We supply farm-machinery dealers, who sell and hire out machines to crop contractors. They want a multirotor drone that spreads granular fertilizer and seed on fields too wet or steep for a tractor.

1. We expect to sell 2,000 a year. Build cost: at most 6,000 euros each, without the battery.
2. It carries 50 kg of granules in one fill: grain of 0.5 to 5 mm, bulk density 0.9 kg/l or more.
3. It spreads up to 45 kg a minute, and the flow stops within 1 s at the field's edge.
4. Empty mass with battery: at most 45 kg, so that two people can lift it.
5. It runs on 68.4 V, to suit our chargers, and draws 16 kW at most in loaded hover.
6. It hovers fully loaded for 5 minutes with a fifth of the charge left. Full thrust is at least 1.4 times the take-off weight.
7. Ready to fly, it is at most 3.2 m long and wide over the turning rotors, and 1.0 m high. For the road it goes into 1.4 x 1.1 m of a pick-up's bed.
8. Packing it for the road, changing the battery and taking out the hopper need no tools.
9. The same aircraft also sprays. Its spraying gear stays on while it spreads, and takes liquid through 8 mm hoses from our tank set, which goes in when the hopper is out.
10. The pilot sees how much load is left and is warned when it runs out. The aircraft holds its height over the crop and sees obstacles ahead.
11. It works at 0 to 40 °C in sun and fertilizer dust, and is hosed down daily. Any plastic that closes the battery's case meets UL 94 V-0.
12. It survives a fully loaded touchdown with 0.5 g of sideways drift.

# The design

## What 50 kg of grain asks for

At 0.9 kg/l the load fills 56 l, so the hopper holds 66 l. My mass estimate is 20.4 kg for arms and drives, 11.4 for the frame, 3.5 for the hopper, 2.9 for the spreader and 13.7 for the battery: 51.9 kg. That is over the limit, so I size everything for 101.9 kg at take-off, or 1,000 N.

Each of four rotors then lifts 250 N in hover, at 2,200 rpm. At 2,800 rpm it should give 410 N. That force acts 784 mm from the arm's joint: 410 x 0.784 = 321 N m, the main load case.

## Choices that set the layout

| Question | Chosen | Rejected, and why |
|---|---|---|
| Rotors | Four of 1.22 m, 4.7 m² of disc | Six in the 3.2 m limit, with 0.1 m between tips, can be about 1.0 m each: 4.7 m². No power is saved, and two more arms and drives must be paid for |
| Packing | Arms fold sideways through 130° | Folding down: the motor is 784 mm out, but the front joint only 493 mm up |
| Battery | In the nose, 183 mm ahead of centre | Behind the hopper, about 333 mm aft. With the load 100 mm aft, these two masses shift the balance 94 mm, against 25 mm now |
| Gate | Turning plate | A plate that slides off the whole outlet needs 124 mm of travel and as much room beside the throat |
| Blades | Moulded nylon | Laid-up carbon is lighter, but 16,000 blades a year by hand work against the cost limit |

Front and rear arms would meet when folded, so their roots lie 57 mm apart in height. The hinge axes also roll by 11°: front arms fold aft and down, rear arms forward and up.

## An arm that folds and still carries 321 N m

The arm is a 45 mm carbon tube with a 2 mm wall. At its outer rivet holes the moment is 410 x 0.629 = 258 N m. On 2,440 mm³ that is 106 MPa, even if the sleeve around it carries nothing.

A pin alone would leave play. A union nut, M58 x 2, therefore draws the hinge's faces together, and its cone centres the sleeve. A sprung pin stops the nut from unscrewing until a finger presses it in. The hinge's drag is set to 20 N m, against 16 N m from a folded arm at 0.5 g.

The root's 48 mm spigot sits in a cast yoke that holds two arms. The socket's wall is 7.5 mm, and its inner end sweeps into the frame without a square corner. The socket's mouth is the casting's critical spot. With a 5.5 mm wall I estimate 161 MPa there, and A356-T6 yields at about 180 MPa: a margin of only 1.1. The stress falls at least in line with the wall, so 7.5 mm bring it to 161 x 5.5/7.5 = 118 MPa and the margin to 1.5, for about 0.2 kg more in all.

## Torque on each axis

| Axis | Needed | Available |
|---|---|---|
| Rotor | 13 N m in hover; 13 x (2,800/2,200)² = 21 at full thrust | Direct motor, 13 rated, 24 peak |
| Spreading disc | 0.9 kg/s x 105 rad/s x 0.12² m² = 1.4 N m | 5:1 gear motor, 1.6 rated |
| Gate | Grain on it: 0.0102 m² x 0.74 m x 8,830 N/m³ = 67 N; 67 x 0.4 x 0.047 m x 2 faces = 2.5 N m | Servo 0.8 x 72/17 = 3.4 |
| Stirrer | Depends on caking | Gear motor, 2.5 rated, 6 peak |
| Spray disc | Depends on the liquid | 0.09 N m at 16,000 rpm |

Each rotor runs in two 6002 bearings. The hover thrust of 250 N alone counts as about 400 N of radial load, so one of them lasts (5,600/400)³ million turns, about 20,000 h.

## Letting grain out and keeping dust out

Three windows of 54° in a fixed plate are covered by a gate that turns 60°, which leaves 6° of overlap at each edge. The servo turns 254° at 300°/s, so the gate shuts in 0.85 s. A 240 mm disc below throws the grain, and a brim keeps it off the airframe. The motors sit in a sealed pod that rises from the throat into the hopper, and their lead crosses the grain in a steel tube.

Four load cells weigh the hopper, and a level sensor warns when it runs low. HDPE heated by 40 K grows 150e-6 x 40 x 153 = 0.9 mm from the centre to each side's cells; the feet allow 1.5 mm.

## Current, leads and hoses

Hover takes about 240 A and full thrust 460 A. The battery's plug is rated 300 A, and 500 A for 60 s. It mates as the pack drops into its well. The power board is potted.

Two power leads, a signal lead and a hose pass through each hollow hinge. They lie coiled in the tube, so that folding can draw them out. Each controller sits in the cast housing under its motor, which cools it. A spray head and its valve hang below. Radars hang on the leg braces.

## Pieces at 2,000 aircraft a year

| Pieces | Material | Process and what it asks |
|---|---|---|
| Yokes, one casting front and rear | A356 | Gravity die casting; cores make a closed box |
| Side rails, same piece both sides | 6061-T6 | Extruded; web leans with the legs |
| Cross member, cell carriers, battery guides, rail inserts | 6063-T6 | One 20 x 54 mm box extrusion, 1.15 m per aircraft |
| Hinge roots, sleeves, nuts | 6061-T6 | Turned and milled |
| Motor housings, bells | A380 | Die-cast with draft; seats machined |
| Blades | PA6-GF30 | Two shots, as a 12 mm root in one would leave voids |
| Spreader housing, disc, spray mounts | PA6-GF30 | Injection-moulded |
| Battery base and cap | PC-ABS V0 | Injection-moulded |
| Hopper | HDPE | Rotomoulded; no core has to come out of its mouth |
| Gate, pinion | 420 stainless | Laser-cut, hardened against grit |

Motors, controllers, battery cells, sensors, carbon tubes, bearings and fasteners are bought.

## Building it and working on it

The skids and rails are joined by the yokes, cross member and braces. Hinges and drives follow, then the deck, power board and nose cover. The hopper drops in and the bench-run spreader goes under it. Propellers and battery come last.

Two ball-lock pins free the battery. Four keeper pins, three spring plungers and the sensor's plug free the hopper, which lifts out and leaves the spreader behind.

## Check against the brief

| Need | Verdict |
|---|---|
| 1 Cost | Not costed: all pieces and labour must be added up against 6,000 euros before release. Shared castings and extrusions and moulded blades serve it |
| 2 Load | Volume met: 66 x 0.9 = 59 kg fits. The yokes' strength under it is to be tested |
| 3 Spreading | Motor torque covers 54 kg/min at 1,000 rpm; flow to be tested, as is the stirrer's torque in caked grain. The gate shuts in 0.85 s at the servo's rated speed; cut-off under grain to be tested |
| 4 Mass | Missed: 51.9 kg. I see no cheap way to save 6.9 kg. May the battery come out for lifting, which leaves 38.2 kg? |
| 5 Supply | 68.4 V met. Power missed: 240 x 68.4 = 16.4 kW. Longer, slower blades must make the rotors 1.30 m: 16.4 x 1.22/1.30 = 15.4 kW before any added mass. They take 13 x 1.30/1.22 = 13.9 N m in hover, so the motors must be rated for at least that; power, flutter and folding to be checked anew |
| 6 Hover, thrust | To be tested: 30 Ah x 0.8 / 240 A = 6.0 min; 1,640/1,000 = 1.64 |
| 7 Size | Met ready to fly: about 2.83 m long and wide, or 2.83 + 0.08 = 2.91 m with the longer blades, of 3.2 m allowed, and 877 mm high, of 1.0 m. Packed, an estimated 1.24 x 0.98 m over the blades; to be tested |
| 8 No tools | Met for battery and hopper: their pins, plungers and plug are worked by hand. The arms' nuts turn by hand too, but how tight 321 N m needs them has to be worked out |
| 9 Spraying | Met for the gear that stays on and its 8 mm couplings; the tank set's fit and the spray discs' torque in each liquid to be tested |
| 10 Sensing | Sensors fitted; to be tested in flight |
| 11 Environment | V-0 met for base and cap. The plug's boot and the power button close the case too, so both must be bought in V-0 plastic. A bare joint under the cap would let wash water in, so the cap, like the base, is set in a bead of V-0 silicone sealant, and a V-0 membrane vent in the base's front wall evens out the pressure. Heat, dust and hosing to be tested, above all at the cap's joint, and so is the vent with a failing cell's gas |
| 12 Touchdown | Missed: loaded, it tips at about 254/510 = 0.50 g, half its track over its centre of mass's height, which leaves no margin. The skids must stand wider, yet clear the front arms' spray heads as these fold; how far has to be worked out. To be tested: an estimated 90 MPa in the leg sockets |

These weak spots stay open:

- Nylon blades and metal hinges cost mass, and that mass costs power.
- The blades' estimated 25 MPa at full thrust and their freedom from flutter need a whirl test.
- The yoke, the tubes at their rivet holes and the hand-tightened hinges need a load test. The yoke's margin of 1.5 is against yield only; its fatigue life at 118 x 250/410 = 72 MPa in each hover has to be worked out.
- The full hopper's sides may swell 6 to 7 mm into the 11 mm gap beside them, so hoses pass only at its corners. What heat and creep add must be calculated, as a side that touches a rail falsifies the weighing.
- Four rotors leave no reserve if one drive fails. The aircraft then falls, so the flight controller must still be programmed to keep it inside a mapped area cleared of people, at 7 m/s and 5 m over the crop at most, and to brake all drives within 0.2 s of a failure. A rotor of about 0.044 kg m² at 293 rad/s then takes up to 0.044 x 293/24 = 0.54 s to stop. Its thrust falls with the square of its speed, so this counts as a third, 0.18 s, of full thrust. The other three can thus add 3 x 410/51.9 x 0.38 = 9.0 m/s to the empty aircraft. At about 45° upward this carries it farthest: 7 + 6.4 = 13.4 m/s forward and 6.4 up, and from 5 m it lands after 1.85 s: 13.4 x (1.85 + 0.2) = 27 m on level ground. It must never fly within 40 m of the area's edge; whether the other 13 m cover slopes and wind has to be worked out. Trials over empty ground must confirm this reach.

The model that follows doesn't have three of these changes yet: longer blades, stronger motors and wider skids. Nor does its parts list ask for T6 on the yokes, or for V-0 plastic in the plug's boot and the power button. All of these hold up its release. So do the missing cost sum and the open question on mass.

design.py (build123d, millimetres) builds the pieces and their assembly, and ends with product, the parts list, where each made piece names the folder of its shop programs. Its other words: bodies: what moves as one, the first standing still; joins: how the copies of a body hold; joints: a tree, each at 0 in the pose drawn; stops: copies that meet at the end of a range; couples: gears, screws, belts and cables; cables: drawn only; order: each copy with the way it comes from, and how far; show: about six seconds of the product at work; carries: the load of its use; yearly: how many are made in a year; spec: the ratings, loads, sizes and flows of such a product; drives: what moves each axis; tools: tool points with their payload; balances: it walks, flies, swims or balances. Part 1 of 4:

FILE: design.py
"""Agricultural spreading quadcopter: 50 kg hopper, 48 inch rotors, folding arms. The nose points to -y."""
import math
from functools import cache

from build123d import *


# Arms: the joint is the butt face of the folding hinge
JOINT_X, JOINT_Y, ARM, ARM_ANGLE, DIHEDRAL, MOTOR_TILT = 203, 299, 784, 40, 1, 4
FOLD, FOLD_ROLL = 130, 11  # front arms fold aft and down, rear arms forward and up
TUBE_D, TUBE_WALL, TUBE_START, TUBE_END = 45, 2, 36, -70
PIN_AT, PIN_D, PIN_L, LUG_R, LUG_W, FORK_W, SLOT_FLOOR = (-13, 43), 10, 50, 13, 30, 50, 29
BUSH_D, BUSH_FLANGE, LUG_PLAY, SPACER_D = 12, 1, 0.2, 16
ROOT_D, ROOT_FLANGE, SPIGOT_D, SPIGOT_END, WAY_D, ROOT_SCREW_X = 60, 26, 48, -68, 36, -48  # spigot and cable way
TONGUE_L, TONGUE_EDGE, LUG_END, NOSE_D, NOSE_PLAY, SHOULDER_D, SHOULDER_X, SEAT_CONE = 30, -3, 12, 44, 0.06, 55.4, (30.5, 38), 30
SLEEVE_L, SLEEVE_D, LOCK_D, LOCK_PITCH, SLEEVE_RIVETS = 165, 49, 58, 2, (84, 155)  # thread and rivets
COLLAR_D, COLLAR_X, COLLAR_TURNS, FLUTES, FLUTE_D, FLUTE_AT, FLUTE_L = 66, (13, 60), 10, 10, 10, 36.5, 28
COLLAR_THREAD_END, DRAG_RING_X, DRAG_CORD = 34, 50, 2
PLUNGER_X, PLUNGER_D, PLUNGER_STROKE = 62.5, 8, 3.2

# Frame
RAIL_Z, RAIL_H, RAIL_L, RAIL_T, RAIL_X, RAIL_IN, LEAN = 505, 60, 444, 3, 153, 14, 10
YOKE_BOLTS, CROSS_Y, RAIL_SEAT = (150, 208), -96, (54.3, 75, 25)  # the seat: its height, where it starts, its depth
BOX_W, BOX_H, BOX_WALLS, CROSS_L, CARRIER_Y = 20, 54, (2, 3), 328, (-84, 138)
TONGUE_Z, BEAM_Y, BEAM_BOLT_X, YOKE_WALL, YOKE_KNEE, SOCKET_D, SOCKET_PAD = (-15, 39.2), (-314, -280), 45, 4, 11, 63, 30
SOCKET_TAIL, TAIL_START, TAIL_R, BORE_END = -86, 8, 20, -85  # the socket's swept inner end: its reach, its start beside the axis, its radius, where the bore runs out
TONGUE_RELIEF, CORE_WINDOW_X, CORE_WINDOW_D = 1, (24, 92), 18
RAIL_TOP = RAIL_Z + RAIL_H / 2
FRONT_Z, REAR_Z = RAIL_Z - sum(TONGUE_Z) / 2, RAIL_TOP - TONGUE_Z[0]
BEAM_TOP, BEAM_MID = RAIL_TOP - FRONT_Z, sum(BEAM_Y) / 2
CELL_Y, CELL_BOLTS, CELL_W, CELL_BEAM, CELL_H, CELL_TIP = (-50, 180), (50, 66), 12, (7, 16), 20, 8  # from the load point and the carrier's top
FOOT_T, FOOT_PLAY, FOOT_END, FOOT_FUNNEL, FOOT_BOLTS, KEEPER_Z, KEEPER_D = 3, 1.5, 40, (10, 2.5, 6), (15, 31), 13.5, 5  # the funnel: its top, its rim, its flare

# Landing gear: corners of the skid loop as (y, height in its leaning plane)
SKID_X, SKID_D, SKID_WALL, SKID_BEND = 254, 25, 2, 50
LEG_TOP, KNEE, FOOT, ARCH_FOOT, ARCH = (220, 455), (448, 120), (395, 0), (280, 0), (168, 98)
SOCKET_BAR, SOCKET_L, SOCKET_FLOOR, LEG_BOLT, TANG_X, TANG_L, TANG_BOLTS = 33, 62, 6, 38, (7, 18), 80, (38, 72)  # tang and bolts
LEG_HEAD_D, LEG_HEAD_Z = 40, (-8, -16)
BRACE_D, BRACE_WALL, BRACE_DOWN, CLAMP_WALL, EAR_GAP, EAR_T, EAR_REACH = 16, 1.5, 298, 3, 6, 4, 14
EAR_L, SLIT = EAR_REACH + 7, EAR_GAP + 1  # the slit is wider than what lies in it, so that the reamed ring closes on its tube first
LEG_COLLAR_W, RADAR_CLAMP_W, BRACE_END_D, BRACE_END_X, BRACE_IN, BRACE_RIVET = 40, 24, 22, (-8, 12, 46), 20, 33

# Nose
COVER_W, COVER_Y, COVER_Z, COVER_R, COVER_T, COVER_DRAFT, COVER_BEVEL = 340, (-365, -100), (467, 613), (38, 12), 2.5, 2, (47, 28)
FACET_X, FACET_SLOPE = 116, 35  # the front corners fall away along the arms
COVER_SCREWS, COVER_SCREW_Z, SKIRT_Y, CATCH = (-258, -130), 559, -322, (76, 42, 4)
DECK_T, DECK_Y, DECK_FLANGE_Y, DECK_FLANGE_H, DECK_BEND = 2, (-357, -108), (-290, -118), 34, 2
DECK_TOP, DECK_HOLE, SHEET_WAY = RAIL_TOP + DECK_T, (108, -344), 14
BOARD, BOARD_Y, BOARD_LIFT, BOARD_HOLES = (150, 76, 3.2), -314, 6, ((-44, 32), (44, 32), (-69, -32), (69, -32))
BATTERY_PLUG_Y, MOTOR_PLUG_X, MOTOR_PLUG_Y, SIGNAL_PLUG, WAYS = -290, 63, (-291, -320), (44, -344), (36, 43, 50, 57)
CONTROL_PLUG_X, PAYLOAD_PLUG_X, POT_T, POT_BOSS, POT_FILL, POT_H = 2, -16, 2, 3.8, 11, 12
SOCKET_LEG, LEG_PITCH = 2.8, 4.2  # legs of the power sockets
SOCKET_LEGS = [(pole + LEG_PITCH * i, LEG_PITCH * j) for pole in (20, -20) for i in (0, -1, 1, -2, 2) for j in (0, -1, 1)]
MOTOR_LEGS = [(LEG_PITCH * i, pole + LEG_PITCH * j) for pole in (7, -7) for i in (0, -1, 1) for j in (-0.5, 0.5)]
MODULE_Y, TRAY_HOLE_X = -337, 51

# Battery: its finned housing hangs through the deck under the nose cover
BATTERY_Y, CASE, CASE_Z, CASE_T, FIN, FIN_PITCH, POST = -183, (212, 140), (376, 591), 2.5, (2.5, 5), 29, 10
BASE_H, CAP_W, CAP_Y, CAP_H, SHELL_T, GUARD = 30, 269, (-123, 80), 21, 2.5, (20, 1.5)
GUIDE_X, GUIDE_Y, GUIDE_BOLTS, KNOB_Y, CAP_SEAT_Y, WELL_PLAY = 123, (-222, -117), (-210, -128), -150, -219, 0.5
PACK = (CASE[0] + POST + 2 * GUARD[1], CASE[1] + POST + 2 * GUARD[1], 3)
TUB, GUSSET = (*CASE, 12), 18
STACK, STACK_LIFT, PAD_T, CELL_PAD, TOP_PAD, TOP_PAD_X, SWITCH_Y = (197.2, 132.5, 204), 5.5, 8, (186, 120, 3), (20, 100, 3), 87, 54
HANDLE_W, HANDLE_T, HANDLE_H, HANDLE_TOP, HANDLE_END, HANDLE_SLOPE, HANDLE_BEND, HANDLE_SCREW = 28, 5, 29, 91, 132, 60, 6, 122

# Hopper: half outlines seen from the front (x, z), outlines from the side (y, z) and half plans (x, y)
HOPPER_T, HOPPER_Z, LEDGE_Z = 3, (183, 855), RAIL_TOP + BOX_H + CELL_H + FOOT_T
BIN = ([(78, 183), (128, 222), (128, 650)], [(-76, 183), (92, 183), (190, 226), (256, 296), (256, 650), (-76, 650)], [(128, -76), (128, 256)], 26)
HAUNCH = ([(100, 576), (160, 636), (160, 700)], [(-66, 576), (246, 576), (246, 700), (-66, 700)], [(160, -66), (160, 246)], 20)
WAIST = ([(172, LEDGE_Z), (172, 720)], [(-80, LEDGE_Z), (260, LEDGE_Z), (260, 720), (-80, 720)], [(116, -80), (172, -62), (172, 242), (116, 260)], 9)
SHOULDER = ([(135, 648), (255, 705), (255, 812), (205, 843)], [(-84, 648), (264, 648), (264, 828), (250, 843), (-64, 843), (-84, 822)], [(118, -84), (255, -42), (255, 222), (118, 264)], 16)
LID_Y, MOUTH, HOPPER_COLLAR, NECK_D, NECK_Z, OUTLET_D = 100, (256, 222, 22), (306, 272, 40), 140, 159, 124
LID, LID_T, LID_Z, FRAME_T, LIP_H, GASKET_T, FRAME_SCREWS = (324, 290, 45), 2.5, (6, 22), 3, 15.5, 6, (141, 80)
LID_HINGE, LID_LUG_X, LID_LUG_T, LID_OPEN = (171, 11), 80, 4, 258.9
BUTTON_Y, BUTTON_Z, BUTTON_R, BUTTON_FLAT, BUTTON_T, BUTTON_RAMP = -163, 9, 15.5, 5, 4, 3
PANEL_Y, PANEL_TOP, COUPLING_AT, STEM_FOOT = -81, 753, (151, -24, 401), 20
COUPLING_STEM_L = RAIL_Z - RAIL_H / 2 - COUPLING_AT[2] - STEM_FOOT
DETECTOR_Z, NUT_HEAD = 350, 0.2

# Spreader: heights from the underside of its housing
SPREADER_AT = (0, 10, 103)
HOUSING_H, HOUSING_T, HOUSING_R, HOUSING_STEP, THROAT_R, FLANGE_R, FLANGE_SCREW_R = 80, 3, 103, 54, 62, 114, 108.5
SERVO_BOX, SPIDER_Z, SPOKES, KNOB_Z, KNOB_ANGLES, LEAD_HOLE = (84, 118), (14, 34), (30, 150, 270), 67.5, (30, 150, 270), (12, 43)
NECK_PLAY, KNOB_PAD, NECK_GASKET_T, CONDUIT_D, CONDUIT_Y, DRAIN_R, DRAIN_D = 2, (20, 4.1), 3, 10, (24.5, 68), 81, 22
PLATE_T, GATE_T, GATE_R, PORT_R, PORT_ANGLE, GATE_TURN, GATE_BUSH_D = 1.5, 2, 69.5, (22, 60), 54, 60, 20
MODULE, GATE_TEETH, PINION_TEETH, PINION_Z, SERVO_EAR, SERVO_POST = 2, 72, 17, (0.4, 3.4), 30, 18
PINION_Y = MODULE * (GATE_TEETH + PINION_TEETH) / 2
SERVO, SERVO_Z, CONTROLLER, CONTROLLER_Y = (44, 22, 28), 8, (66, 38, 14), 91
POD_D, POD_Z, POD_FLANGE_D, POD_BEARING_Z, POD_SCREW_R, POD_FOOT_R, POD_TOP = 42, (17, 62), 54, (31, 39), 22.5, 17, 228
POD_CAP_T, POD_CAP_Z, POD_CAP_SCREW_Z, POD_RING_Z, POD_RING_CORD, POD_LID_T, POD_WAY_R, POD_CAP_PLAY = 2, 49, 53, 58.5, 2, 4, 20, 0.35
MOTOR_Z, MOTOR_L, MOTOR_PILOT, MOTOR_SCREW_R, MOTOR_SCREW_Z, HEAD_D = 72, 85, 22, 14, 69, 18
SLINGER_Z, SHAFT_D, SHAFT_AF, SHAFT_Z, SET_SCREW_Z = (6, 9), 10, 8, (-36, -18, 47, 68), 60
STIRRER_Z, STIRRER_R, STIRRER_W, STIRRER_T, STIRRER_BEND, STIRRER_MOTOR_L = (76, 237), 42, 15, 4, 6, 56
STIRRER_SEAT, STIRRER_AF, STIRRER_STUD = POD_TOP - POD_LID_T - STIRRER_Z[1], 6, STIRRER_T + 7
DISC_R, DISC_Z, DISC_CONE, DISC_HUB_Z, VANES, VANE_H = 120, -41, 3, -19, 8, 14
BRIM_R, BRIM_DROP, BRIM_T, BRIM_BEND = (100, 116, 185), 23, 1.2, 10

# Arm end: from the motor axis and the tube axis, x outward
BASE_R, BASE_END, BASE_HALF, BASE_Z, BASE_T, BASE_WALL, BASE_PAD = (84, 70, 72), -133, (45, 40, 36), (-12, 34), 3, 2, 35
PAN_Z, HOOD, CLAMP_X, CLAMP_Y, RIM_SCREW, RIM_SEAT = (-31, -12.5), (-135, -77, 47, 55), (-115, -82), 32, (76, 40), -7
FERRULE_D, FERRULE_L, DOWEL_X, DOWEL_D = 49, 66, -98, 5
PAN_FINS, PAN_FIN_H = [(-122, -34, 4.5), (-122, -34, 13.5), (-122, -34, 22.5), (-38, 38, 53), (-22, 22, 62)], 6  # from x, to x, at y
PHASE_X, PHASE_Y, PHASE_HOLE, LAMP_Z, MOUNT_SCREW, VALVE_X, LEAD_HOLES = (-14, 0, 14), 50, 10, 39, (10, 37), 62, ((0, 0), (52, 24))
LAMP_SLOTS = (42, 30.5)  # for the lamp's lead
PILOT_D, NECK, STATOR_SEAT, CARRIER_Z, CARRIER_SCREW_R, CARRIER_TAP = 36, 56, 50, (32, 54, 82), 22.5, 14  # inside the motor
MOTOR_BEARING, MOTOR_SHAFT_END, STATOR_D, STATOR_H, RING_D, RING_Z = (15, 32, 9), 16.5, 111, 22, 130, (53, 77)
BELL_R, BELL_Z, BELL_PAD, HUB_SCREW_R, BELL_VENTS, BELL_STEP = 69, (44, 91), 93, 20, 8, (2, 80)
HUB_T, HUB_R, PIVOT_X, PIVOT_R, ROOT_T, WASHER_T, HUB_PLATE_T, SHAFT_HEAD = 14, 27, 45, 18, 12, 1, 5, (22, 2.5)
PIVOT_BUSH_D, PIVOT_SEAT, PIVOT_NUT, WAVE_H, PLATE_WAIST, SHAFT_KEY, GATE_FLAT = 14, 2, (20, 9), 1, 9, (8, 7), 0.3
BLADE_Z = BELL_PAD + HUB_T + WASHER_T + ROOT_T / 2
ROTOR_ANGLES, BLADE_SWING, STOWED_SPREAD = (73, 43, 8, -72), (-134.5, 148.5), 16
# Blade sections: place along the span, chord, thickness, pitch angle, rise. 250 N at 2200 rpm and 13 N m; 410 N at 2800 rpm.
# The rise cones the blade so that its pull of 5.3 kN takes up the thrust's moment: 16 MPa at the root in hover, 25 at most. Damp, it is free of flutter to 3400 rpm.
BLADE = [(9, 26, 11.5, 0, 0), (35, 40, 11.5, 3, 0), (65, 57, 10.5, 11, 0.5), (105, 80, 9.5, 17.5, 1), (150, 90, 8.5, 17, 3), (220, 86, 7.5, 15, 6), (300, 75, 6.5, 13, 10),
         (380, 63, 5.4, 11.5, 15), (460, 50, 4.2, 10.5, 20), (525, 38, 3.1, 9.5, 24), (565, 22, 2, 9, 27)]
BLADE_KNOTS = [0, 0.08, 0.22, 0.42, 0.64, 0.84, 1]
CORE_END, CORE_SHARE, CORE_CHORD, CORE_PIPS = 375, 0.45, (0.04, 0.7), (150, 300)  # the blade's core: its end, its share of thickness and chord
MOUNT_X, MOUNT_W, MOUNT_Z, MOUNT_EAR_T, MOUNT_SPIGOT, ATOMIZER_SCREW_Z = (-28, 48), 57, -129, 4, 18, -137
ATOMIZER_D, ATOMIZER_WALL, ATOMIZER_END, ATOMIZER_THREAD = 52, 1.5, -272, (50, 1, 12)  # wall and thread
NOZZLE_Z, NOZZLE_NECK, FEED_R, FEED_Z, SPINNER_D, SPINNER_Z, SPINNER_TEETH = (-284, -291), 28, 9.5, -278, 88, (-303, -294), 24
FEED_FLAT = 1  # depth of the flat for the elbow's sealing washer

LOW = (Align.CENTER, Align.CENTER, Align.MIN)


def sin(a):
    return math.sin(math.radians(a))


def cos(a):
    return math.cos(math.radians(a))


def tan(a):
    return math.tan(math.radians(a))


def polar(r, a):
    return r * cos(a), r * sin(a)


def facing(point, way):
    """A place at a point whose z axis points that way."""
    return Location(Plane(origin=point, z_dir=way))


def outline(points):
    """A face through the points; a third number rounds that corner."""
    wire = Wire.make_polygon([p[:2] for p in points])
    face = Face(wire)
    for p in points:
        if len(p) > 2 and p[2]:
            face = face.fillet_2d(p[2], [face.vertices().sort_by_distance(p[:2])[0]])
    return face if face.normal_at().Z > 0 else -face


def belt(*circles):
    """The face that a belt encloses round circles (x, y, r), listed anticlockwise."""
    ways = [math.degrees(math.atan2(b[1] - a[1], b[0] - a[0]) - math.acos((a[2] - b[2]) / math.dist(a[:2], b[:2]))) for a, b in zip(circles, circles[1:] + circles[:1])]
    on = lambda c, a: (c[0] + c[2] * cos(a), c[1] + c[2] * sin(a))
    edges = []
    for k, c in enumerate(circles):
        start, end = ways[k - 1], ways[k]
        edges += [Edge.make_three_point_arc(on(c, start), on(c, start + (end - start) % 360 / 2), on(c, end)), Edge.make_line(on(c, end), on(circles[(k + 1) % len(circles)], end))]
    return Face(Wire(edges))


def slab(x0, x1, y0, y1, r=0):
    (x0, x1), (y0, y1) = sorted((x0, x1)), sorted((y0, y1))
    return outline([(x0, y0, r), (x1, y0, r), (x1, y1, r), (x0, y1, r)])


def rounded(size, grow=0):
    """A centred rectangle (width, length, corner radius), grown all round."""
    w, l = size[0] / 2 + grow, size[1] / 2 + grow
    return slab(-w, w, -l, l, size[2] + grow)


def disc(r, x=0, y=0):
    return Pos(x, y) * Face(Wire.make_circle(r))


def both_sides(half):
    """A closed outline from its +x half."""
    return [*half, *[(-p[0], *p[1:]) for p in half[::-1]]]


def rise(face, z0, z1, draft=0, mode=Mode.ADD):
    """Extrudes a face from z0 to z1; it narrows by the draft on its way."""
    start = Pos(0, 0, z0) * (face if z1 > z0 else -face)
    return extrude(start, amount=abs(z1 - z0), taper=draft, mode=mode)


def turned(profile, axis=Axis.Z, mode=Mode.ADD):
    """Revolves a profile of (radius, place along the axis)."""
    plane = Plane.XZ if axis == Axis.Z else Plane(origin=(0, 0, 0), x_dir=(0, 1, 0), z_dir=(0, 0, -1))
    return revolve(plane * outline(profile), axis, mode=mode)


def drill(places, d, depth, point=False):
    """Holes that go down the z axis of each place; a blind one may end in the drill's point."""
    tip = 0.3 * d if point else 0
    tool = Solid.revolve(Plane.XZ * outline([(0, 0), (0, -depth - tip), (d / 2, -depth), (d / 2, 0)]), 360, Axis.Z)
    add([p * tool for p in places], mode=Mode.SUBTRACT)


def ring_of(r, angles, z=0):
    return [Pos(*polar(r, a), z) for a in angles]


def radial(r, angles, z):
    return [facing((*polar(r, a), z), (*polar(1, a), 0)) for a in angles]


UNDER, SQUARE, SIDES = Rot(180, 0, 0), (45, 135, 225, 315), (1, -1)


# ---------------------------------------------------------------- frame and landing gear

SOCKETS = [Pos(s * JOINT_X, -JOINT_Y, -ROOT_SCREW_X * sin(DIHEDRAL)) * Rot(0, 0, s * (90 - ARM_ANGLE) - 90) * Rot(0, -DIHEDRAL, 0) for s in SIDES]
YOKES = [Pos(0, 0, FRONT_Z), Pos(0, 0, REAR_Z) * Rot(0, 0, 180)]
RAILS = [Rot(0, 0, a) * Pos(RAIL_X, 0, RAIL_Z) for a in (0, 180)]
SKIDS = [Rot(0, 0, a) * Pos(SKID_X, 0, SKID_D / 2) * Rot(0, -LEAN, 0) for a in (0, 180)]
RAKE = math.degrees(math.atan2(KNEE[0] - LEG_TOP[0], LEG_TOP[1] - KNEE[1]))
LEG_TOPS = [Pos(0, s * LEG_TOP[0], LEG_TOP[1]) * Rot(s * RAKE, 0, 0) for s in (-1, 1)]
LEGS = [skid * top for skid in SKIDS for top in LEG_TOPS]
WEB_X = SKID_X - (RAIL_Z - SKID_D / 2) * tan(LEAN) + TANG_X[0] / cos(LEAN) - RAIL_X
TANG_HOLES = [facing((TANG_X[1], 0, z), (1, 0, 0)) for z in TANG_BOLTS]
WEB_HOLES = [RAILS[0].inverse() * leg * hole for leg in LEGS[:2] for hole in TANG_HOLES]
RAIL_THROUGH = [s * y for s in SIDES for y in (*YOKE_BOLTS, CROSS_Y)]
CELLS = [Pos(s * RAIL_X, y, RAIL_TOP + BOX_H) * Rot(0, 0, a) for y, a in zip(CELL_Y, (0, 180)) for s in SIDES]
CARRIER_BOLTS = [y + s * b for y, s in zip(CELL_Y, SIDES) for b in CELL_BOLTS]
RAIL_CELL_HOLES = [Pos(0, y, RAIL_H / 2) for y in sorted({s * y for s in SIDES for y in CARRIER_BOLTS})]
RAIL_STEM_HOLES = [Pos(COUPLING_AT[0] - RAIL_X, s * COUPLING_AT[1], -RAIL_H / 2) * UNDER for s in SIDES]


def rail_section():
    h, web = RAIL_H / 2, lambda z, t=0: WEB_X - z * tan(LEAN) - t / cos(LEAN)
    i = h - RAIL_T
    return [(-RAIL_IN, -h), (web(-h), -h, 3), (web(h), h, 3), (-RAIL_IN, h), (-RAIL_IN, i, 1), (web(i, RAIL_T), i, 1), (web(-i, RAIL_T), -i, 1), (-RAIL_IN, -i, 1)]


def make_side_rail():
    """Extruded channel; its web leans with the landing legs. The flanges are milled inside at both ends, to take what is bolted between them. The same rail serves both sides."""
    with BuildPart() as p:
        extrude(Plane.XZ * outline(rail_section()), RAIL_L / 2, both=True)
        height, start, depth = RAIL_SEAT
        for s in SIDES:
            extrude(Plane.YZ.offset(-RAIL_IN) * slab(s * start, s * RAIL_L, -height / 2, height / 2, 10), depth, dir=(1, 0, 0), mode=Mode.SUBTRACT)
        drill([Pos(0, y, RAIL_H / 2) for y in RAIL_THROUGH], 6.6, RAIL_H)
        drill(RAIL_CELL_HOLES, 5.5, RAIL_T + 1)
        drill(RAIL_STEM_HOLES, 6.6, RAIL_T + 1)
        drill(WEB_HOLES, 6.6, TANG_X[1] - TANG_X[0] + RAIL_T + 1)
    return p.part


def box_section():
    """Outline and void of the extrusion that cross member, cell carriers and battery guides are cut from."""
    w, h = BOX_W / 2, BOX_H / 2
    return [[(s * a, t * b, 1) for s, t in ((-1, -1), (1, -1), (1, 1), (-1, 1))] for a, b in ((w, h), (w - BOX_WALLS[0], h - BOX_WALLS[1]))]


def box_bar(ends, holes):
    """A length of that extrusion along y, with upright holes (y, diameter, depth)."""
    with BuildPart() as p:
        for section, mode in zip(box_section(), (Mode.ADD, Mode.SUBTRACT)):
            extrude(Plane.XZ.offset(-ends[1]) * outline(section), ends[1] - ends[0], dir=(0, -1, 0), mode=mode)
        for y, d, depth in holes:
            drill([Pos(0, y, BOX_H / 2)], d, depth)
    return p.part


CROSS_MEMBER = ((-CROSS_L / 2, CROSS_L / 2), [(s * RAIL_X, 6.6, BOX_H) for s in SIDES])
CELL_CARRIER = (CARRIER_Y, [(y, 5.5, BOX_H) for y in CARRIER_BOLTS])
BATTERY_GUIDE = ([y - BATTERY_Y for y in GUIDE_Y], [*[(y - BATTERY_Y, 5.5, BOX_H) for y in GUIDE_BOLTS], (KNOB_Y - BATTERY_Y, 6.2, BOX_WALLS[1] + 1)])


def make_cross_member():
    return box_bar(*CROSS_MEMBER)


def make_cell_carrier():
    return box_bar(*CELL_CARRIER)


def make_battery_guide():
    return box_bar(*BATTERY_GUIDE)


RAIL_INSERT = ((CARRIER_Y[1], RAIL_L / 2), [(y, 6.6, BOX_H) for y in YOKE_BOLTS])
NUT_WINDOWS = [facing((BOX_W / 2, *list((hole * Pos(0, 0, -19)).position)[1:]), (1, 0, 0)) for hole in WEB_HOLES[2:]]


def make_rail_insert():
    """Fills the rail under the rear yoke, so that the arms' moment goes into both flanges close to the web"""
    with BuildPart() as p:
        add(box_bar(*RAIL_INSERT))
        drill(NUT_WINDOWS, 15, BOX_W)
    return p.part


def beside_socket(along, across):
    """A point of the yoke's plan, given along the left arm and across it."""
    return JOINT_X + along * cos(ARM_ANGLE) + across * sin(ARM_ANGLE), -JOINT_Y - along * sin(ARM_ANGLE) + across * cos(ARM_ANGLE)


def beam_plan(inset=0, across=21):
    """Half the beam's plan, or that of the room in it; it ends so far beside the arm's axis."""
    a, b = beside_socket(-ROOT_FLANGE - 4 - inset, -across), beside_socket(SPIGOT_END + 1, -across)
    y0, y1 = BEAM_Y[0] + inset, BEAM_Y[1] - inset
    half = [(a[0] - (a[1] - y0) * tan(ARM_ANGLE), y0), a]
    return half + ([(a[0] - (y1 - a[1]) / tan(ARM_ANGLE), y1)] if inset else [b, (b[0] - (b[1] - y1) * tan(ARM_ANGLE), y1)])


TONGUE_BOSSES = [(s * RAIL_X, -y) for s in SIDES for y in YOKE_BOLTS]
ROOT_SCREWS = [Pos(ROOT_SCREW_X, 0, 0) * turn * Pos(0, 0, SOCKET_PAD) for turn in (Rot(0, 0, 0), UNDER)]
YOKE_STOCK = 1.1


@cache
def beam_cores():
    """The three rooms in the beam, with the prints that leave its windows."""
    room, rib, (y0, y1) = beam_plan(YOKE_WALL, SOCKET_D / 2 + 0.5), YOKE_WALL / 2, BEAM_Y
    with BuildPart() as p:
        for z in (BEAM_TOP - YOKE_WALL, TONGUE_Z[0] + YOKE_WALL):
            rise(outline([(x, y, 3) for x, y in both_sides(room)]), 0, z, 1)
        for s in SIDES:
            x = s * BEAM_BOLT_X
            rise((slab(x - rib, x + rib, y0, y1) + disc(7, x, BEAM_MID)).face(), TONGUE_Z[0], BEAM_TOP, mode=Mode.SUBTRACT)
            for x in CORE_WINDOW_X:
                extrude(Plane.XZ.offset(-BEAM_MID) * disc(CORE_WINDOW_D / 2, s * x), (y1 - y0) / 2 + 15, both=True)
    return p.part.solids()


def socket_body(s):
    """A socket before it is cored. Its inner end sweeps out along the knee, so that the arm's moment meets no square corner"""
    r, end, inner = SOCKET_D / 2, YOKE_STOCK - ROOT_FLANGE, SPIGOT_END - 2
    beyond = [(inner, -r - 2, 0), (inner, TAIL_START, TAIL_R), (SOCKET_TAIL, r + 1, 0), (SOCKET_TAIL - 5, r + 1, 0), (SOCKET_TAIL - 5, -r - 2, 0)]
    with BuildPart() as p:
        turned([(0, SOCKET_TAIL), (r, SOCKET_TAIL), (r, end), (0, end)], Axis.X)
        for z in (r + 1, -r - 1):
            rise(outline([(x, s * y, bend) for x, y, bend in beyond]), 0, z, -3, Mode.SUBTRACT)
    return p.part


@cache
def yoke_casting():
    """A closed box beam, which takes the frame's twist, between two arm sockets; two tongues are bolted to the rails on their bosses. It parts at z = 0."""
    low, draft = TONGUE_Z[0], 1
    with BuildPart() as p:
        for z in (BEAM_TOP, low):
            rise(outline(both_sides(beam_plan())), 0, z, draft)
            for s in SIDES:
                rise(disc(2.75, s * BEAM_BOLT_X, BEAM_MID), 0, z, -0.7, Mode.SUBTRACT)
        for s, socket in zip(SIDES, SOCKETS):
            knee = [beside_socket(-ROOT_FLANGE - 18, 26.5), beside_socket(SPIGOT_END + 1, 26.5), (RAIL_X - 1.5, -YOKE_BOLTS[1] - 1)]
            wall = Face(Wire.make_polygon([(s * x, y) for x, y in knee], close=False).offset_2d(YOKE_KNEE / 2))
            for z in (low + TONGUE_RELIEF, TONGUE_Z[1] - TONGUE_RELIEF):
                rise(wall if wall.normal_at().Z > 0 else -wall, 0, z, draft)
                rise(slab(s * RAIL_X - 3.5, s * RAIL_X + 3.5, -YOKE_BOLTS[1], -YOKE_BOLTS[0]), 0, z, draft)
            add(socket * socket_body(s))
        for x, y in TONGUE_BOSSES:
            for z in (low - YOKE_STOCK, TONGUE_Z[1] + YOKE_STOCK):
                rise(disc(7.9, x, y), 0, z, draft)
                rise(disc(3.3, x, y), 0, z, -0.7, Mode.SUBTRACT)
        add([*beam_cores(), *[socket * yoke_core() for socket in SOCKETS]], mode=Mode.SUBTRACT)
    return p.part


def yoke_core():
    """The cored hole of a socket."""
    r = SPIGOT_D / 2 - YOKE_STOCK
    with BuildPart() as p:
        turned([(0, BORE_END), (r - 0.7, BORE_END), (r, YOKE_STOCK - ROOT_FLANGE), (r, 0), (0, 0)], Axis.X)
    return p.part


def make_yoke():
    with BuildPart() as p:
        add(yoke_casting())
        r, rim = SPIGOT_D / 2, SOCKET_D / 2
        bore = turned([(0, BORE_END), (r, BORE_END), (r, -ROOT_FLANGE - 0.5), (r + 0.5, -ROOT_FLANGE), (rim - 0.5, -ROOT_FLANGE), (rim + 1, -ROOT_FLANGE - 1.5), (rim + 1, 0), (0, 0)], Axis.X, Mode.PRIVATE)
        add([socket * bore for socket in SOCKETS], mode=Mode.SUBTRACT)
        drill([socket * screw * Pos(0, 0, 5) for socket in SOCKETS for screw in ROOT_SCREWS], 10, 5)  # seats for the screws' heads
        drill([socket * screw for socket in SOCKETS for screw in ROOT_SCREWS], 5.5, 9)
        drill([Pos(x, y, z) for x, y in TONGUE_BOSSES for z in (TONGUE_Z[0], TONGUE_Z[1] + 2)], 20, 2)
    return p.part


def skid_corners():
    """The loop's corners from the front leg's end to the rear leg's."""
    half = [(LEG_TOP[0] + SOCKET_FLOOR * sin(RAKE), LEG_TOP[1] - SOCKET_FLOOR * cos(RAKE)), KNEE, FOOT, ARCH_FOOT, ARCH]
    return [(-y, h) for y, h in half] + half[::-1]


LEG_HOLE = facing((SOCKET_BAR / 2, 0, -LEG_BOLT), (1, 0, 0))


def make_skid():
    with BuildPart() as p:
        with BuildLine(Plane.YZ) as path:
            FilletPolyline(*skid_corners(), radius=SKID_BEND)
        with BuildSketch(Plane(origin=path.line @ 0, z_dir=path.line % 0)):
            Circle(SKID_D / 2)
            Circle(SKID_D / 2 - SKID_WALL, mode=Mode.SUBTRACT)
        sweep(path=path.line)
        drill([top * LEG_HOLE for top in LEG_TOPS], 5.5, SOCKET_BAR)
    return p.part


def leg_socket_blank():
    r, head, bore = SOCKET_BAR / 2, LEG_HEAD_D / 2, SKID_D / 2 + 0.05
    return [(0, -SOCKET_FLOOR), (bore, -SOCKET_FLOOR), (bore, 1 - SOCKET_L), (bore + 1, -SOCKET_L), (r - 1, -SOCKET_L), (r, 1 - SOCKET_L),
            (r, LEG_HEAD_Z[1]), (head, LEG_HEAD_Z[0]), (head, TANG_L - 2.5), (head - 2.5, TANG_L), (0, TANG_L)]


def make_leg_socket():
    """Its tang spans the rail's web from flange to flange; a loaded touchdown with 0.5 g of drift stresses it to 90 MPa."""
    with BuildPart() as p:
        turned(leg_socket_blank())
        for x0, x1 in ((-SOCKET_BAR, TANG_X[0]), (TANG_X[1], SOCKET_BAR)):
            rise(slab(x0, x1, -SOCKET_BAR, SOCKET_BAR), 0, TANG_L, mode=Mode.SUBTRACT)
        drill(TANG_HOLES, 6.6, SOCKET_BAR)
        drill([LEG_HOLE], 5.5, SOCKET_BAR)
    return p.part


def clamp_face(d, stock=0):
    """A ring with a lug along x, which is slit into two ears."""
    return (disc(d / 2 + CLAMP_WALL) + slab(0, d / 2 + EAR_L, -EAR_GAP / 2 - EAR_T, EAR_GAP / 2 + EAR_T, 1.5) - disc(d / 2 - stock)).face()


def ear_bolt(d):
    return facing((d / 2 + EAR_REACH, EAR_GAP / 2 + EAR_T, 0), (0, 1, 0))


def tube_clamp(d, width):
    with BuildPart() as p:
        extrude(clamp_face(d), width / 2, both=True)
        extrude(slab(0, d + EAR_L, -SLIT / 2, SLIT / 2), width / 2, both=True, mode=Mode.SUBTRACT)
        drill([ear_bolt(d)], 5.5, EAR_GAP + 2 * EAR_T)
    return p.part


def make_leg_collar():
    return tube_clamp(SKID_D, LEG_COLLAR_W)


def make_radar_clamp():
    return tube_clamp(BRACE_D, RADAR_CLAMP_W)


def collar_place(leg):
    """A collar on a leg, its ears turned toward the other leg."""
    plane = Plane(leg * Pos(0, 0, -BRACE_DOWN))
    inward = Vector(-math.copysign(1, plane.origin.X), 0, 0)
    return Location(Plane(plane.origin, inward - plane.z_dir * inward.dot(plane.z_dir), plane.z_dir))


LEG_COLLARS = [collar_place(leg) for leg in LEGS]
BRACE_EYES = [Location(Plane((c * Pos(SKID_D / 2 + EAR_REACH, 0, 0)).position, (-math.copysign(1, c.position.X), 0, 0), Plane(c).y_dir)) for c in LEG_COLLARS]
BRACE_L = 2 * (BRACE_EYES[0].position.X - BRACE_IN)
BRACES = [eye * Pos(BRACE_IN + BRACE_L / 2, 0, 0) for eye in BRACE_EYES[:2]]
BRACE_RIVETS = [Pos(s * (BRACE_L / 2 + BRACE_IN - BRACE_RIVET), 0, BRACE_D / 2) for s in SIDES]


def make_brace():
    with BuildPart() as p:
        turned([(BRACE_D / 2 - t, s * BRACE_L / 2) for t, s in ((0, -1), (0, 1), (BRACE_WALL, 1), (BRACE_WALL, -1))], Axis.X)
        drill(BRACE_RIVETS, 4.1, BRACE_D)
    return p.part


def brace_end_blank():
    r, bore, (x0, _, x1) = BRACE_END_D / 2, BRACE_D / 2 + 0.05, BRACE_END_X
    return [(0, x0), (r - 4, x0), (r, x0 + 4), (r, x1 - 1), (r - 1, x1), (bore + 0.5, x1), (bore, x1 - 0.5), (bore, BRACE_IN), (0, BRACE_IN)]


def make_brace_end():
    with BuildPart() as p:
        turned(brace_end_blank(), Axis.X)
        for s in SIDES:
            rise(slab(BRACE_END_X[0], BRACE_END_X[1], -BRACE_END_D, BRACE_END_D), s * EAR_GAP / 2, s * BRACE_END_D, mode=Mode.SUBTRACT)
        drill([Pos(0, 0, BRACE_END_D / 2)], 5.5, BRACE_END_D)
        drill([Pos(BRACE_RIVET, 0, BRACE_END_D / 2)], 4.1, BRACE_END_D)
    return p.part


# ---------------------------------------------------------------- nose and battery

def cover_x(z):
    """Half the cover's width at a height."""
    return COVER_W / 2 - (z - COVER_Z[0]) * tan(COVER_DRAFT)


def cover_body(inset):
    """The cover's skin, or the room inside it, from z = 0 at its lowest edge."""
    w, (y0, y1), h = COVER_W / 2 - inset, (COVER_Y[0] + inset, COVER_Y[1] - inset), COVER_Z[1] - COVER_Z[0]
    run, drop = COVER_BEVEL
    down = inset * math.hypot(run, drop) / run
    with BuildPart() as p:
        rise(outline(both_sides([(w, y0, COVER_R[0] - inset), (w, y1, COVER_R[1] - inset)])), 0, h - inset, COVER_DRAFT)
        bevel = [(COVER_Y[0] - run, h - 2 * drop - down), (COVER_Y[0] + 2 * run, h + drop - down), (COVER_Y[0] - run, h + drop)]
        extrude(Plane.YZ * outline(bevel), COVER_W, both=True, mode=Mode.SUBTRACT)
        for s in SIDES:
            normal = Vector(s * sin(FACET_SLOPE) * cos(ARM_ANGLE), -sin(FACET_SLOPE) * sin(ARM_ANGLE), cos(FACET_SLOPE))
            split(bisect_by=Plane((s * FACET_X, COVER_Y[0] + run, h), z_dir=normal).offset(-inset), keep=Keep.BOTTOM)
        fillet([e for e in p.edges() if e.bounding_box().min.Z > h / 2], 6 - inset)
    return p.part


def cover_notches():
    """Where the cover clears the rails and arm sockets, and where the looms come in."""
    top, way = RAIL_TOP + 0.5 - COVER_Z[0], CASE_Z[1] + 4 - COVER_Z[0]
    with BuildPart() as p:
        extrude(Plane.YZ * outline([(SKIRT_Y - 8, -1), (0, -1), (0, top), (SKIRT_Y + 6, top, 8)]), COVER_W, both=True)
        extrude(Plane.XZ * outline(both_sides([(153, top - 1), (150, way, 4)])), -COVER_Y[1] + 12, dir=(0, -1, 0))
    return p.part


COVER_HOLES = [facing((s * cover_x(COVER_SCREW_Z), y, COVER_SCREW_Z), (s * cos(COVER_DRAFT), 0, sin(COVER_DRAFT))) for y in COVER_SCREWS for s in SIDES]
COVER_AT = Pos(0, 0, COVER_Z[0])


@cache
def cover_moulding():
    with BuildPart() as p:
        add(cover_body(0))
        add(cover_body(COVER_T), mode=Mode.SUBTRACT)
        add(cover_notches(), mode=Mode.SUBTRACT)
        h = COVER_Z[1] - COVER_Z[0]
        rise(slab(-CAP_W / 2 - 2, CAP_W / 2 + 2, BATTERY_Y + CAP_Y[0] - 2, 0, 10), h - 10, h, mode=Mode.SUBTRACT)
        rise(slab(-CAP_W / 2 - 2, CAP_W / 2 + 2, COVER_Y[1] - 14, 0), h - COVER_T - 0.5, h / 2, 2, Mode.SUBTRACT)
    return p.part


def make_nose_cover():
    with BuildPart() as p:
        add(cover_moulding())
        drill([COVER_AT.inverse() * hole for hole in COVER_HOLES], 4.5, COVER_T + 1)
    return p.part


def make_cover_catch():
    """The dished plate under the cover's side screw."""
    w, h, t = CATCH
    with BuildPart() as p:
        rise(rounded((w, h, 4)), 0, t, 10)
        rise(rounded((w / 2, h * 0.6, 3)), 2, t, -15, Mode.SUBTRACT)
        Hole(2.25)
    return p.part


FLANGE_X = cover_x(RAIL_TOP) - COVER_T / cos(COVER_DRAFT)
DECK_HOLES = [*[(s * RAIL_X, -y, 6.6) for s in SIDES for y in YOKE_BOLTS], *[(s * BEAM_BOLT_X, BEAM_MID, 5.5) for s in SIDES], *[(s * GUIDE_X, y, 5.5) for s in SIDES for y in GUIDE_BOLTS],
              *[(x, BOARD_Y + y, 4.2) for x, y in BOARD_HOLES], *[(s * DECK_HOLE[0], DECK_HOLE[1], SHEET_WAY) for s in SIDES]]
DECK_BEND_X = FLANGE_X - (DECK_BEND + DECK_T) * tan(45 + COVER_DRAFT / 2)
WELL_X, WELL_Y = PACK[0] / 2 + WELL_PLAY, BATTERY_Y - PACK[1] / 2 - WELL_PLAY  # deck, tray, guides and cross member hold the battery to this play all round


def deck_face():
    """The deck's flat part, with the battery well and its notches for the front looms."""
    well = [(WELL_X, DECK_Y[1], 2), (WELL_X, GUIDE_Y[0] - 2, 2), (146, GUIDE_Y[0] - 2, 4), (146, WELL_Y, 4)]
    face = outline(both_sides([(DECK_BEND_X, DECK_Y[0], 32), (DECK_BEND_X, DECK_Y[1], 6), *well]))
    return (face - [disc(d / 2, x, y) for x, y, d in DECK_HOLES]).face()


def make_deck():
    a, r = 90 + COVER_DRAFT, DECK_BEND + DECK_T
    foot = Vector(*polar(r, a - 90)) + (DECK_BEND_X, r)
    up, inward = Vector(*polar(1, a)), Vector(*polar(DECK_T, a + 90))
    with BuildPart() as p:
        rise(deck_face(), 0, DECK_T)
        with BuildSketch(Plane.XZ.offset(-DECK_FLANGE_Y[1])):
            with BuildLine():
                RadiusArc((DECK_BEND_X, 0), foot, -r)
                Polyline(foot, foot + up * DECK_FLANGE_H, foot + up * DECK_FLANGE_H + inward, foot + inward)
                RadiusArc(foot + inward, (DECK_BEND_X, DECK_T), DECK_BEND)
                Line((DECK_BEND_X, DECK_T), (DECK_BEND_X, 0))
            make_face()
            mirror(about=Plane.YZ)
        extrude(amount=DECK_FLANGE_Y[1] - DECK_FLANGE_Y[0], dir=(0, -1, 0))
        drill([Pos(0, 0, -RAIL_TOP) * hole for hole in COVER_HOLES], 5.4, COVER_T + DECK_T + 0.5)
    return p.part


def tray_face():
    half = [(162, COVER_Y[0] + 5, 30), (162, SKIRT_Y, 3), (125, BEAM_Y[1], 6), (121, WELL_Y + 14, 2), (WELL_X, WELL_Y + 14, 2), (WELL_X, WELL_Y, 0.5)]
    face = outline(both_sides([(x, y - BEAM_MID, r) for x, y, r in half]))
    return (face - [hole for s in SIDES for hole in (disc(2.75, s * BEAM_BOLT_X), disc(SHEET_WAY / 2, s * TRAY_HOLE_X, MODULE_Y - BEAM_MID))]).face()


def make_avionics_tray():
    """Closes the nose from below, carries the modules and guides the battery's front corners"""
    with BuildPart() as p:
        rise(tray_face(), 0, DECK_T)
    return p.part


MOTOR_PLUGS = [Pos(s * MOTOR_PLUG_X, y - BOARD_Y) * Rot(0, 0, 90 - 90 * s) for y in MOTOR_PLUG_Y for s in SIDES]
# What stands on the board: its foot (width, length, corner radius) and its places
ON_BOARD = {"Battery socket": ((80, 26, 4), [Pos(0, BATTERY_PLUG_Y - BOARD_Y)]), "Motor plug": ((20, 27, 2), MOTOR_PLUGS),
            "Signal plug": ((32, 9, 1), [Pos(s * SIGNAL_PLUG[0], SIGNAL_PLUG[1] - BOARD_Y) for s in SIDES]),
            "Control plug": ((9, 9, 1), [Pos(CONTROL_PLUG_X, SIGNAL_PLUG[1] - BOARD_Y)]), "Payload plug": ((21, 9, 3), [Pos(PAYLOAD_PLUG_X, SIGNAL_PLUG[1] - BOARD_Y)])}
# Converters, capacitors, diode and fuses: from x, to x, from y, to y, depth under the board, height over it
PART_ROOMS = [(-42.3, 42.3, -15.2, 10.8, 1.2, 11), (-52.3, -40.7, 13.2, 24.8, 1.2, 18), (40.7, 52.3, 13.2, 24.8, 1.2, 18), (17, 24, -34.2, -24.8, 0, 8),
              (44.2, 50.8, -2.9, 6.9, 0, 3), (-50.7, -43.3, -11.6, -8, 0, 3), (-60, 57, -25.1, -16.4, 0, 3), (11, 13, -32.7, -29.3, 0, 1)]
POT = (BOARD[0] + 3, BOARD[1] + 3, 1.5)


def make_power_board():
    with BuildPart() as p:
        Box(*BOARD, align=LOW)
        with Locations(*BOARD_HOLES):
            Hole(1.6)
        with Locations(*[plug * Pos(leg) for plug in MOTOR_PLUGS for leg in MOTOR_LEGS], *[(x, BATTERY_PLUG_Y - BOARD_Y + y) for x, y in SOCKET_LEGS]):
            Hole(SOCKET_LEG / 2)
    return p.part


def make_potting_tray():
    """The power board is potted in it, against wash water and fertilizer"""
    with BuildPart() as p:
        rise(rounded(POT, POT_T), POT_H, 0, 1)
        rise(rounded(POT), POT_H, POT_T, 1, Mode.SUBTRACT)
        for x, y in BOARD_HOLES:
            rise(disc(3.5, x, y), POT_BOSS, 1, -1)
        drill([Pos(x, y, POT_BOSS) for x, y in BOARD_HOLES], 3.2, POT_BOSS)
    return p.part


POSTS = [(s * CASE[0] / 2, t * CASE[1] / 2) for s, t in ((1, 1), (-1, 1), (-1, -1), (1, -1))]


def case_face():
    w, l, (t, h) = CASE[0] / 2, CASE[1] / 2, FIN
    fins = [slab(x - t / 2, x + t / 2, -l - h, l + h) for x in [FIN_PITCH * (k - 2.5) for k in range(6)]]
    fins += [slab(-w - h, w + h, y - t / 2, y + t / 2) for y in [FIN_PITCH * (k - 1.5) for k in range(4)]]
    posts = [slab(x - POST / 2, x + POST / 2, y - POST / 2, y + POST / 2) for x, y in POSTS]
    room = outline(both_sides([(w - 7, CASE_T - l), (w - CASE_T, 7 - l), (w - CASE_T, l - 7), (w - 7, l - CASE_T)]))
    return (slab(-w, w, -l, l) + fins + posts - room - [disc(1.7, x, y) for x, y in POSTS]).face()


def make_finned_housing():
    """The battery's extruded case, with a screw port in each corner."""
    with BuildPart() as p:
        rise(case_face(), 0, CASE_Z[1] - CASE_Z[0])
    return p.part


def make_corner_guard():
    leg, t = GUARD
    with BuildPart() as p:
        rise(outline([(0, 0), (leg, 0), (leg, t), (t, t), (t, leg), (0, leg)]), 0, CASE_Z[1] - CASE_Z[0])
    return p.part


BASE_VENT, VENT_D = facing((30, 13 * tan(3) - TUB[1] / 2, -13), (0, -cos(3), -sin(3))), 8  # in the tub's front wall, between two ribs


def make_battery_base():
    """A ribbed tub under the housing, with a gusset against each corner guard; its flange's top is at z = 0.
    The housing's wall stands on the flange all round, in a bead of V-0 silicone sealant; the bead is left out"""
    w, l, edge = TUB[0] / 2 - 2, TUB[1] / 2 - 2, PACK[0] / 2 - GUARD[0] - 0.2
    with BuildPart() as room:
        rise(rounded(TUB, -SHELL_T), 0, SHELL_T - BASE_H, 3)
        fillet(room.edges().group_by(Axis.Z)[0], 8 - SHELL_T)
        for x in (-60, 0, 60):
            rise(slab(x - 0.6, x + 0.6, -l, l), 0, -BASE_H, -0.7, Mode.SUBTRACT)
        for y in (-45, -15, 15, 45):
            rise(slab(-w, w, y - 0.6, y + 0.6), 0, -BASE_H, -0.7, Mode.SUBTRACT)
    with BuildPart() as gussets:
        for s in SIDES:
            for t in SIDES:
                rise(slab(s * (edge - GUSSET), s * edge, t * (PACK[1] / 2 - 2.6), t * (PACK[1] / 2 - 0.1)), 0, GUSSET, 1)
        extrude(Plane.XZ * outline(both_sides([(edge - GUSSET - 1, 0), (edge - 1, GUSSET)])), PACK[1], both=True, mode=Mode.SUBTRACT)
    with BuildPart() as p:
        rise(rounded(TUB), 0, -BASE_H, 3)
        fillet(p.edges().group_by(Axis.Z)[0], 8)
        rise(rounded(PACK), 0, -3, 1)
        add(room.part, mode=Mode.SUBTRACT)
        add(gussets.part)
        drill([Pos(x, y, 0) for x, y in POSTS], 4.5, 3)
        drill([BASE_VENT], VENT_D, SHELL_T + 1)
    return p.part


def make_cell_pad():
    """Under the cells and at both ends of the stack, where it presses on the pouches and lets them swell"""
    with BuildPart() as p:
        rise(rounded(CELL_PAD), 0, PAD_T)
    return p.part


def make_top_pad():
    """The cap's ribs hold the stack down through it"""
    with BuildPart() as p:
        rise(rounded(TOP_PAD), 0, PAD_T)
    return p.part


PLUG_SCREWS = [(s * 44, BATTERY_PLUG_Y - BATTERY_Y) for s in SIDES]

def make_battery_cap():
    """Rests on each guide with a cross rib and a boss, closes the housing and carries the plug under its front overhang.
    Its ribs and the plug's boot stand on the housing's wall in a bead of V-0 silicone sealant; the bead is left out"""
    top, seat = CAP_H - SHELL_T, CAP_SEAT_Y - BATTERY_Y
    plan = lambda inset: slab(inset - CAP_W / 2, CAP_W / 2 - inset, CAP_Y[0] + inset, CAP_Y[1] - inset, 8 - inset)
    with BuildPart() as p:
        rise(plan(0), 0, CAP_H, 1.5)
        fillet(p.edges().group_by(Axis.Z)[-1], 3.5)
        rise(plan(SHELL_T), 0, top, 1.5, Mode.SUBTRACT)
        for s in SIDES:
            rise(slab(s * (CASE[0] / 2 - 1.2) - 1.1, s * (CASE[0] / 2 - 1.2) + 1.1, -CASE[1] / 2, CASE[1] / 2), top + 1, 0, 0.8)
            for x in (s * (TOP_PAD_X - 5), s * (TOP_PAD_X + 5)):
                rise(slab(x - 1, x + 1, -TOP_PAD[1] / 2, TOP_PAD[1] / 2), top + 1, 0, 0.8)
        side = CAP_W / 2 - 1.5
        for x0, x1, s in ((-side, side, 1), (-side, -30, -1), (30, side, -1)):
            rise(slab(x0, x1, s * (CASE[1] / 2 - 1.2) - 1.1, s * (CASE[1] / 2 - 1.2) + 1.1), top + 1, 0, 0.8)
        for x, y in POSTS:
            rise(disc(6.4, x, y), 0, top + 1, -1)
            rise(disc(4.2, x, y), 3, CAP_H, -1, Mode.SUBTRACT)
        drill([Pos(x, y, 3) for x, y in POSTS], 4.5, 3)
        for s in SIDES:
            rise(slab(s * (CASE[0] / 2 - 1.2), s * side, seat - 0.9, seat + 0.9), top + 1, 0, 0.7)
            rise(disc(5.3, s * GUIDE_X, KNOB_Y - BATTERY_Y), 0, top + 1, -0.7)
            rise(disc(3.6, s * GUIDE_X, KNOB_Y - BATTERY_Y), 0, CAP_H, -0.7, Mode.SUBTRACT)
        drill([Pos(x, y, CAP_H) for x, y in [*PLUG_SCREWS, *[(s * HANDLE_SCREW, 0) for s in SIDES]]], 5.5, SHELL_T)
        drill([Pos(0, SWITCH_Y, CAP_H)], 12.2, SHELL_T)
    return p.part


def handle_line():
    """Corners of the middle of the handle's strip."""
    z0, z1 = HANDLE_T / 2, HANDLE_H - HANDLE_T / 2
    return both_sides([(HANDLE_TOP, z1), (HANDLE_TOP + (z1 - z0) / tan(HANDLE_SLOPE), z0), (HANDLE_END, z0)][::-1])


def make_battery_handle():
    with BuildPart() as p:
        with BuildLine(Plane.XZ) as path:
            FilletPolyline(*handle_line(), radius=HANDLE_BEND + HANDLE_T / 2)
        with BuildSketch(Plane.YZ.offset(HANDLE_END)):
            Rectangle(HANDLE_W, HANDLE_T, align=(Align.CENTER, Align.MIN))
        sweep(path=path.line)
        drill([Pos(s * HANDLE_SCREW, 0, HANDLE_T) for s in SIDES], 5.5, HANDLE_T)
    return p.part


# ---------------------------------------------------------------- hopper and lid

def hopper_lobe(front, side, plan, radius):
    """A convex body with round edges that has these three views."""
    shrunk = lambda points: Face(outline(points).outer_wire().offset_2d(-radius, kind=Kind.INTERSECTION))
    with BuildPart() as p:
        extrude(Plane.XZ * shrunk(both_sides(front)), 400, both=True)
        extrude(Plane.YZ * shrunk(side), 400, both=True, mode=Mode.INTERSECT)
        extrude(shrunk(both_sides(plan)), 1000, dir=(0, 0, 1), mode=Mode.INTERSECT)
        offset(amount=radius, kind=Kind.ARC)
    return p.part


@cache
def hopper_skin():
    with BuildPart() as ends:
        rise(Pos(0, LID_Y) * rounded(HOPPER_COLLAR), HOPPER_Z[1] - 40, HOPPER_Z[1])
        rise(disc(NECK_D / 2, *SPREADER_AT[:2]), NECK_Z, HOPPER_Z[0] + 30)
        fillet(ends.edges().group_by(Axis.Z)[0], 4.5)
        fillet(ends.edges().group_by(Axis.Z)[-1], 7)
    with BuildPart() as p:
        for lobe in (BIN, HAUNCH, WAIST, SHOULDER):
            add(hopper_lobe(*lobe))
        panel = [(PANEL_Y, LEDGE_Z), (PANEL_Y, PANEL_TOP - 4, 6), (PANEL_Y - 9, PANEL_TOP + 8), (PANEL_Y - 9, LEDGE_Z)]
        extrude(Plane.YZ * outline(panel), 200, both=True, mode=Mode.SUBTRACT)
        add(ends.part)
    return p.part


@cache
def hopper_room():
    """66 litres."""
    with BuildPart() as p:
        add(hopper_skin())
        offset(amount=-HOPPER_T, kind=Kind.ARC)
    return p.part


_, BIN_REAR = BIN[2][1]
SPREADER = Pos(*SPREADER_AT)
LID_AT = Pos(0, LID_Y, HOPPER_Z[1])
FRAME_HOLES = [Pos(s * FRAME_SCREWS[0], t * FRAME_SCREWS[1], FRAME_T) for s in SIDES for t in SIDES]
NECK_HOLES = [SPREADER * p for p in radial(NECK_D / 2, KNOB_ANGLES, KNOB_Z)]
DETECTOR_HOLES = [facing((s * 34, BIN_REAR, DETECTOR_Z), (0, 1, 0)) for s in SIDES]
FOOT_HOLES = [Pos(0, y, CELL_H) * UNDER for y in FOOT_BOLTS]
LEDGE_HOLES = [cell * hole for cell in CELLS for hole in FOOT_HOLES]


def make_hopper():
    with BuildPart() as p:
        add(hopper_skin())
        add(hopper_room(), mode=Mode.SUBTRACT)
        rise(Pos(0, LID_Y) * rounded(MOUTH), HOPPER_Z[1] - HOPPER_T - 1, HOPPER_Z[1], mode=Mode.SUBTRACT)
        drill([Pos(*SPREADER_AT[:2], NECK_Z) * UNDER], OUTLET_D, HOPPER_T + 1)
        drill([LID_AT * h for h in FRAME_HOLES], 4.5, FRAME_T + HOPPER_T + 1)
        drill(NECK_HOLES, 7, HOPPER_T + 1)
        drill(LEDGE_HOLES, 5.5, FOOT_T + HOPPER_T + 1)
        drill(DETECTOR_HOLES, 6, HOPPER_T + 1)
    return p.part


FOOT_HALF = CELL_W / 2 + FOOT_PLAY + FOOT_T
KEEPER = facing((FOOT_HALF + 0.3, 0, KEEPER_Z), (1, 0, 0))


def foot_body(wall, end):
    """The foot's skin, or with no wall the room in it."""
    (neck, rim, flare), w, tip = FOOT_FUNNEL, CELL_W / 2 + FOOT_PLAY + wall, CELL_TIP + FOOT_PLAY + wall
    with BuildPart() as p:
        loft([Pos(0, 0, z) * slab(-w - g, w + g, -tip - g, end + (CELL_H - z) * tan(1.5), 1 + wall) for z, g in ((CELL_H + wall, 0), (neck, 0.25), (rim, flare))], ruled=True)
    return p.part


@cache
def hopper_foot_moulding():
    with BuildPart() as p:
        add(foot_body(FOOT_T, FOOT_END))
        add(foot_body(0, FOOT_END + 5), mode=Mode.SUBTRACT)
        drill(FOOT_HOLES, 5.5, FOOT_T)
    return p.part


def make_hopper_foot():
    """A shoe whose funnel finds the load cell's tip from 10 mm aside; its play takes up the hopper's growth in the sun. The keeper pin passes the cell with 1 mm all round."""
    with BuildPart() as p:
        add(hopper_foot_moulding())
        drill([KEEPER], KEEPER_D + 0.1, 2 * FOOT_HALF + 1)
    return p.part


def lug(profile, x, z0, z1):
    """An upright plate with this side view (y, z), drafted from z0."""
    with BuildPart() as p:
        rise(slab(x - LID_LUG_T / 2, x + LID_LUG_T / 2, LID[1] / 2 - 10, LID[1]), z0, z1, 0.7)
        extrude(Plane.YZ.offset(x) * profile, LID_LUG_T, both=True, mode=Mode.INTERSECT)
    return p.part


HINGE_GRIP = 3 * LID_LUG_T + 0.6
LID_PINS = [facing((s * (LID_LUG_X + HINGE_GRIP / 2), *LID_HINGE), (s, 0, 0)) for s in SIDES]
BUTTONS = [Pos(s * LID_LUG_X, BUTTON_Y, BUTTON_Z) for s in SIDES]
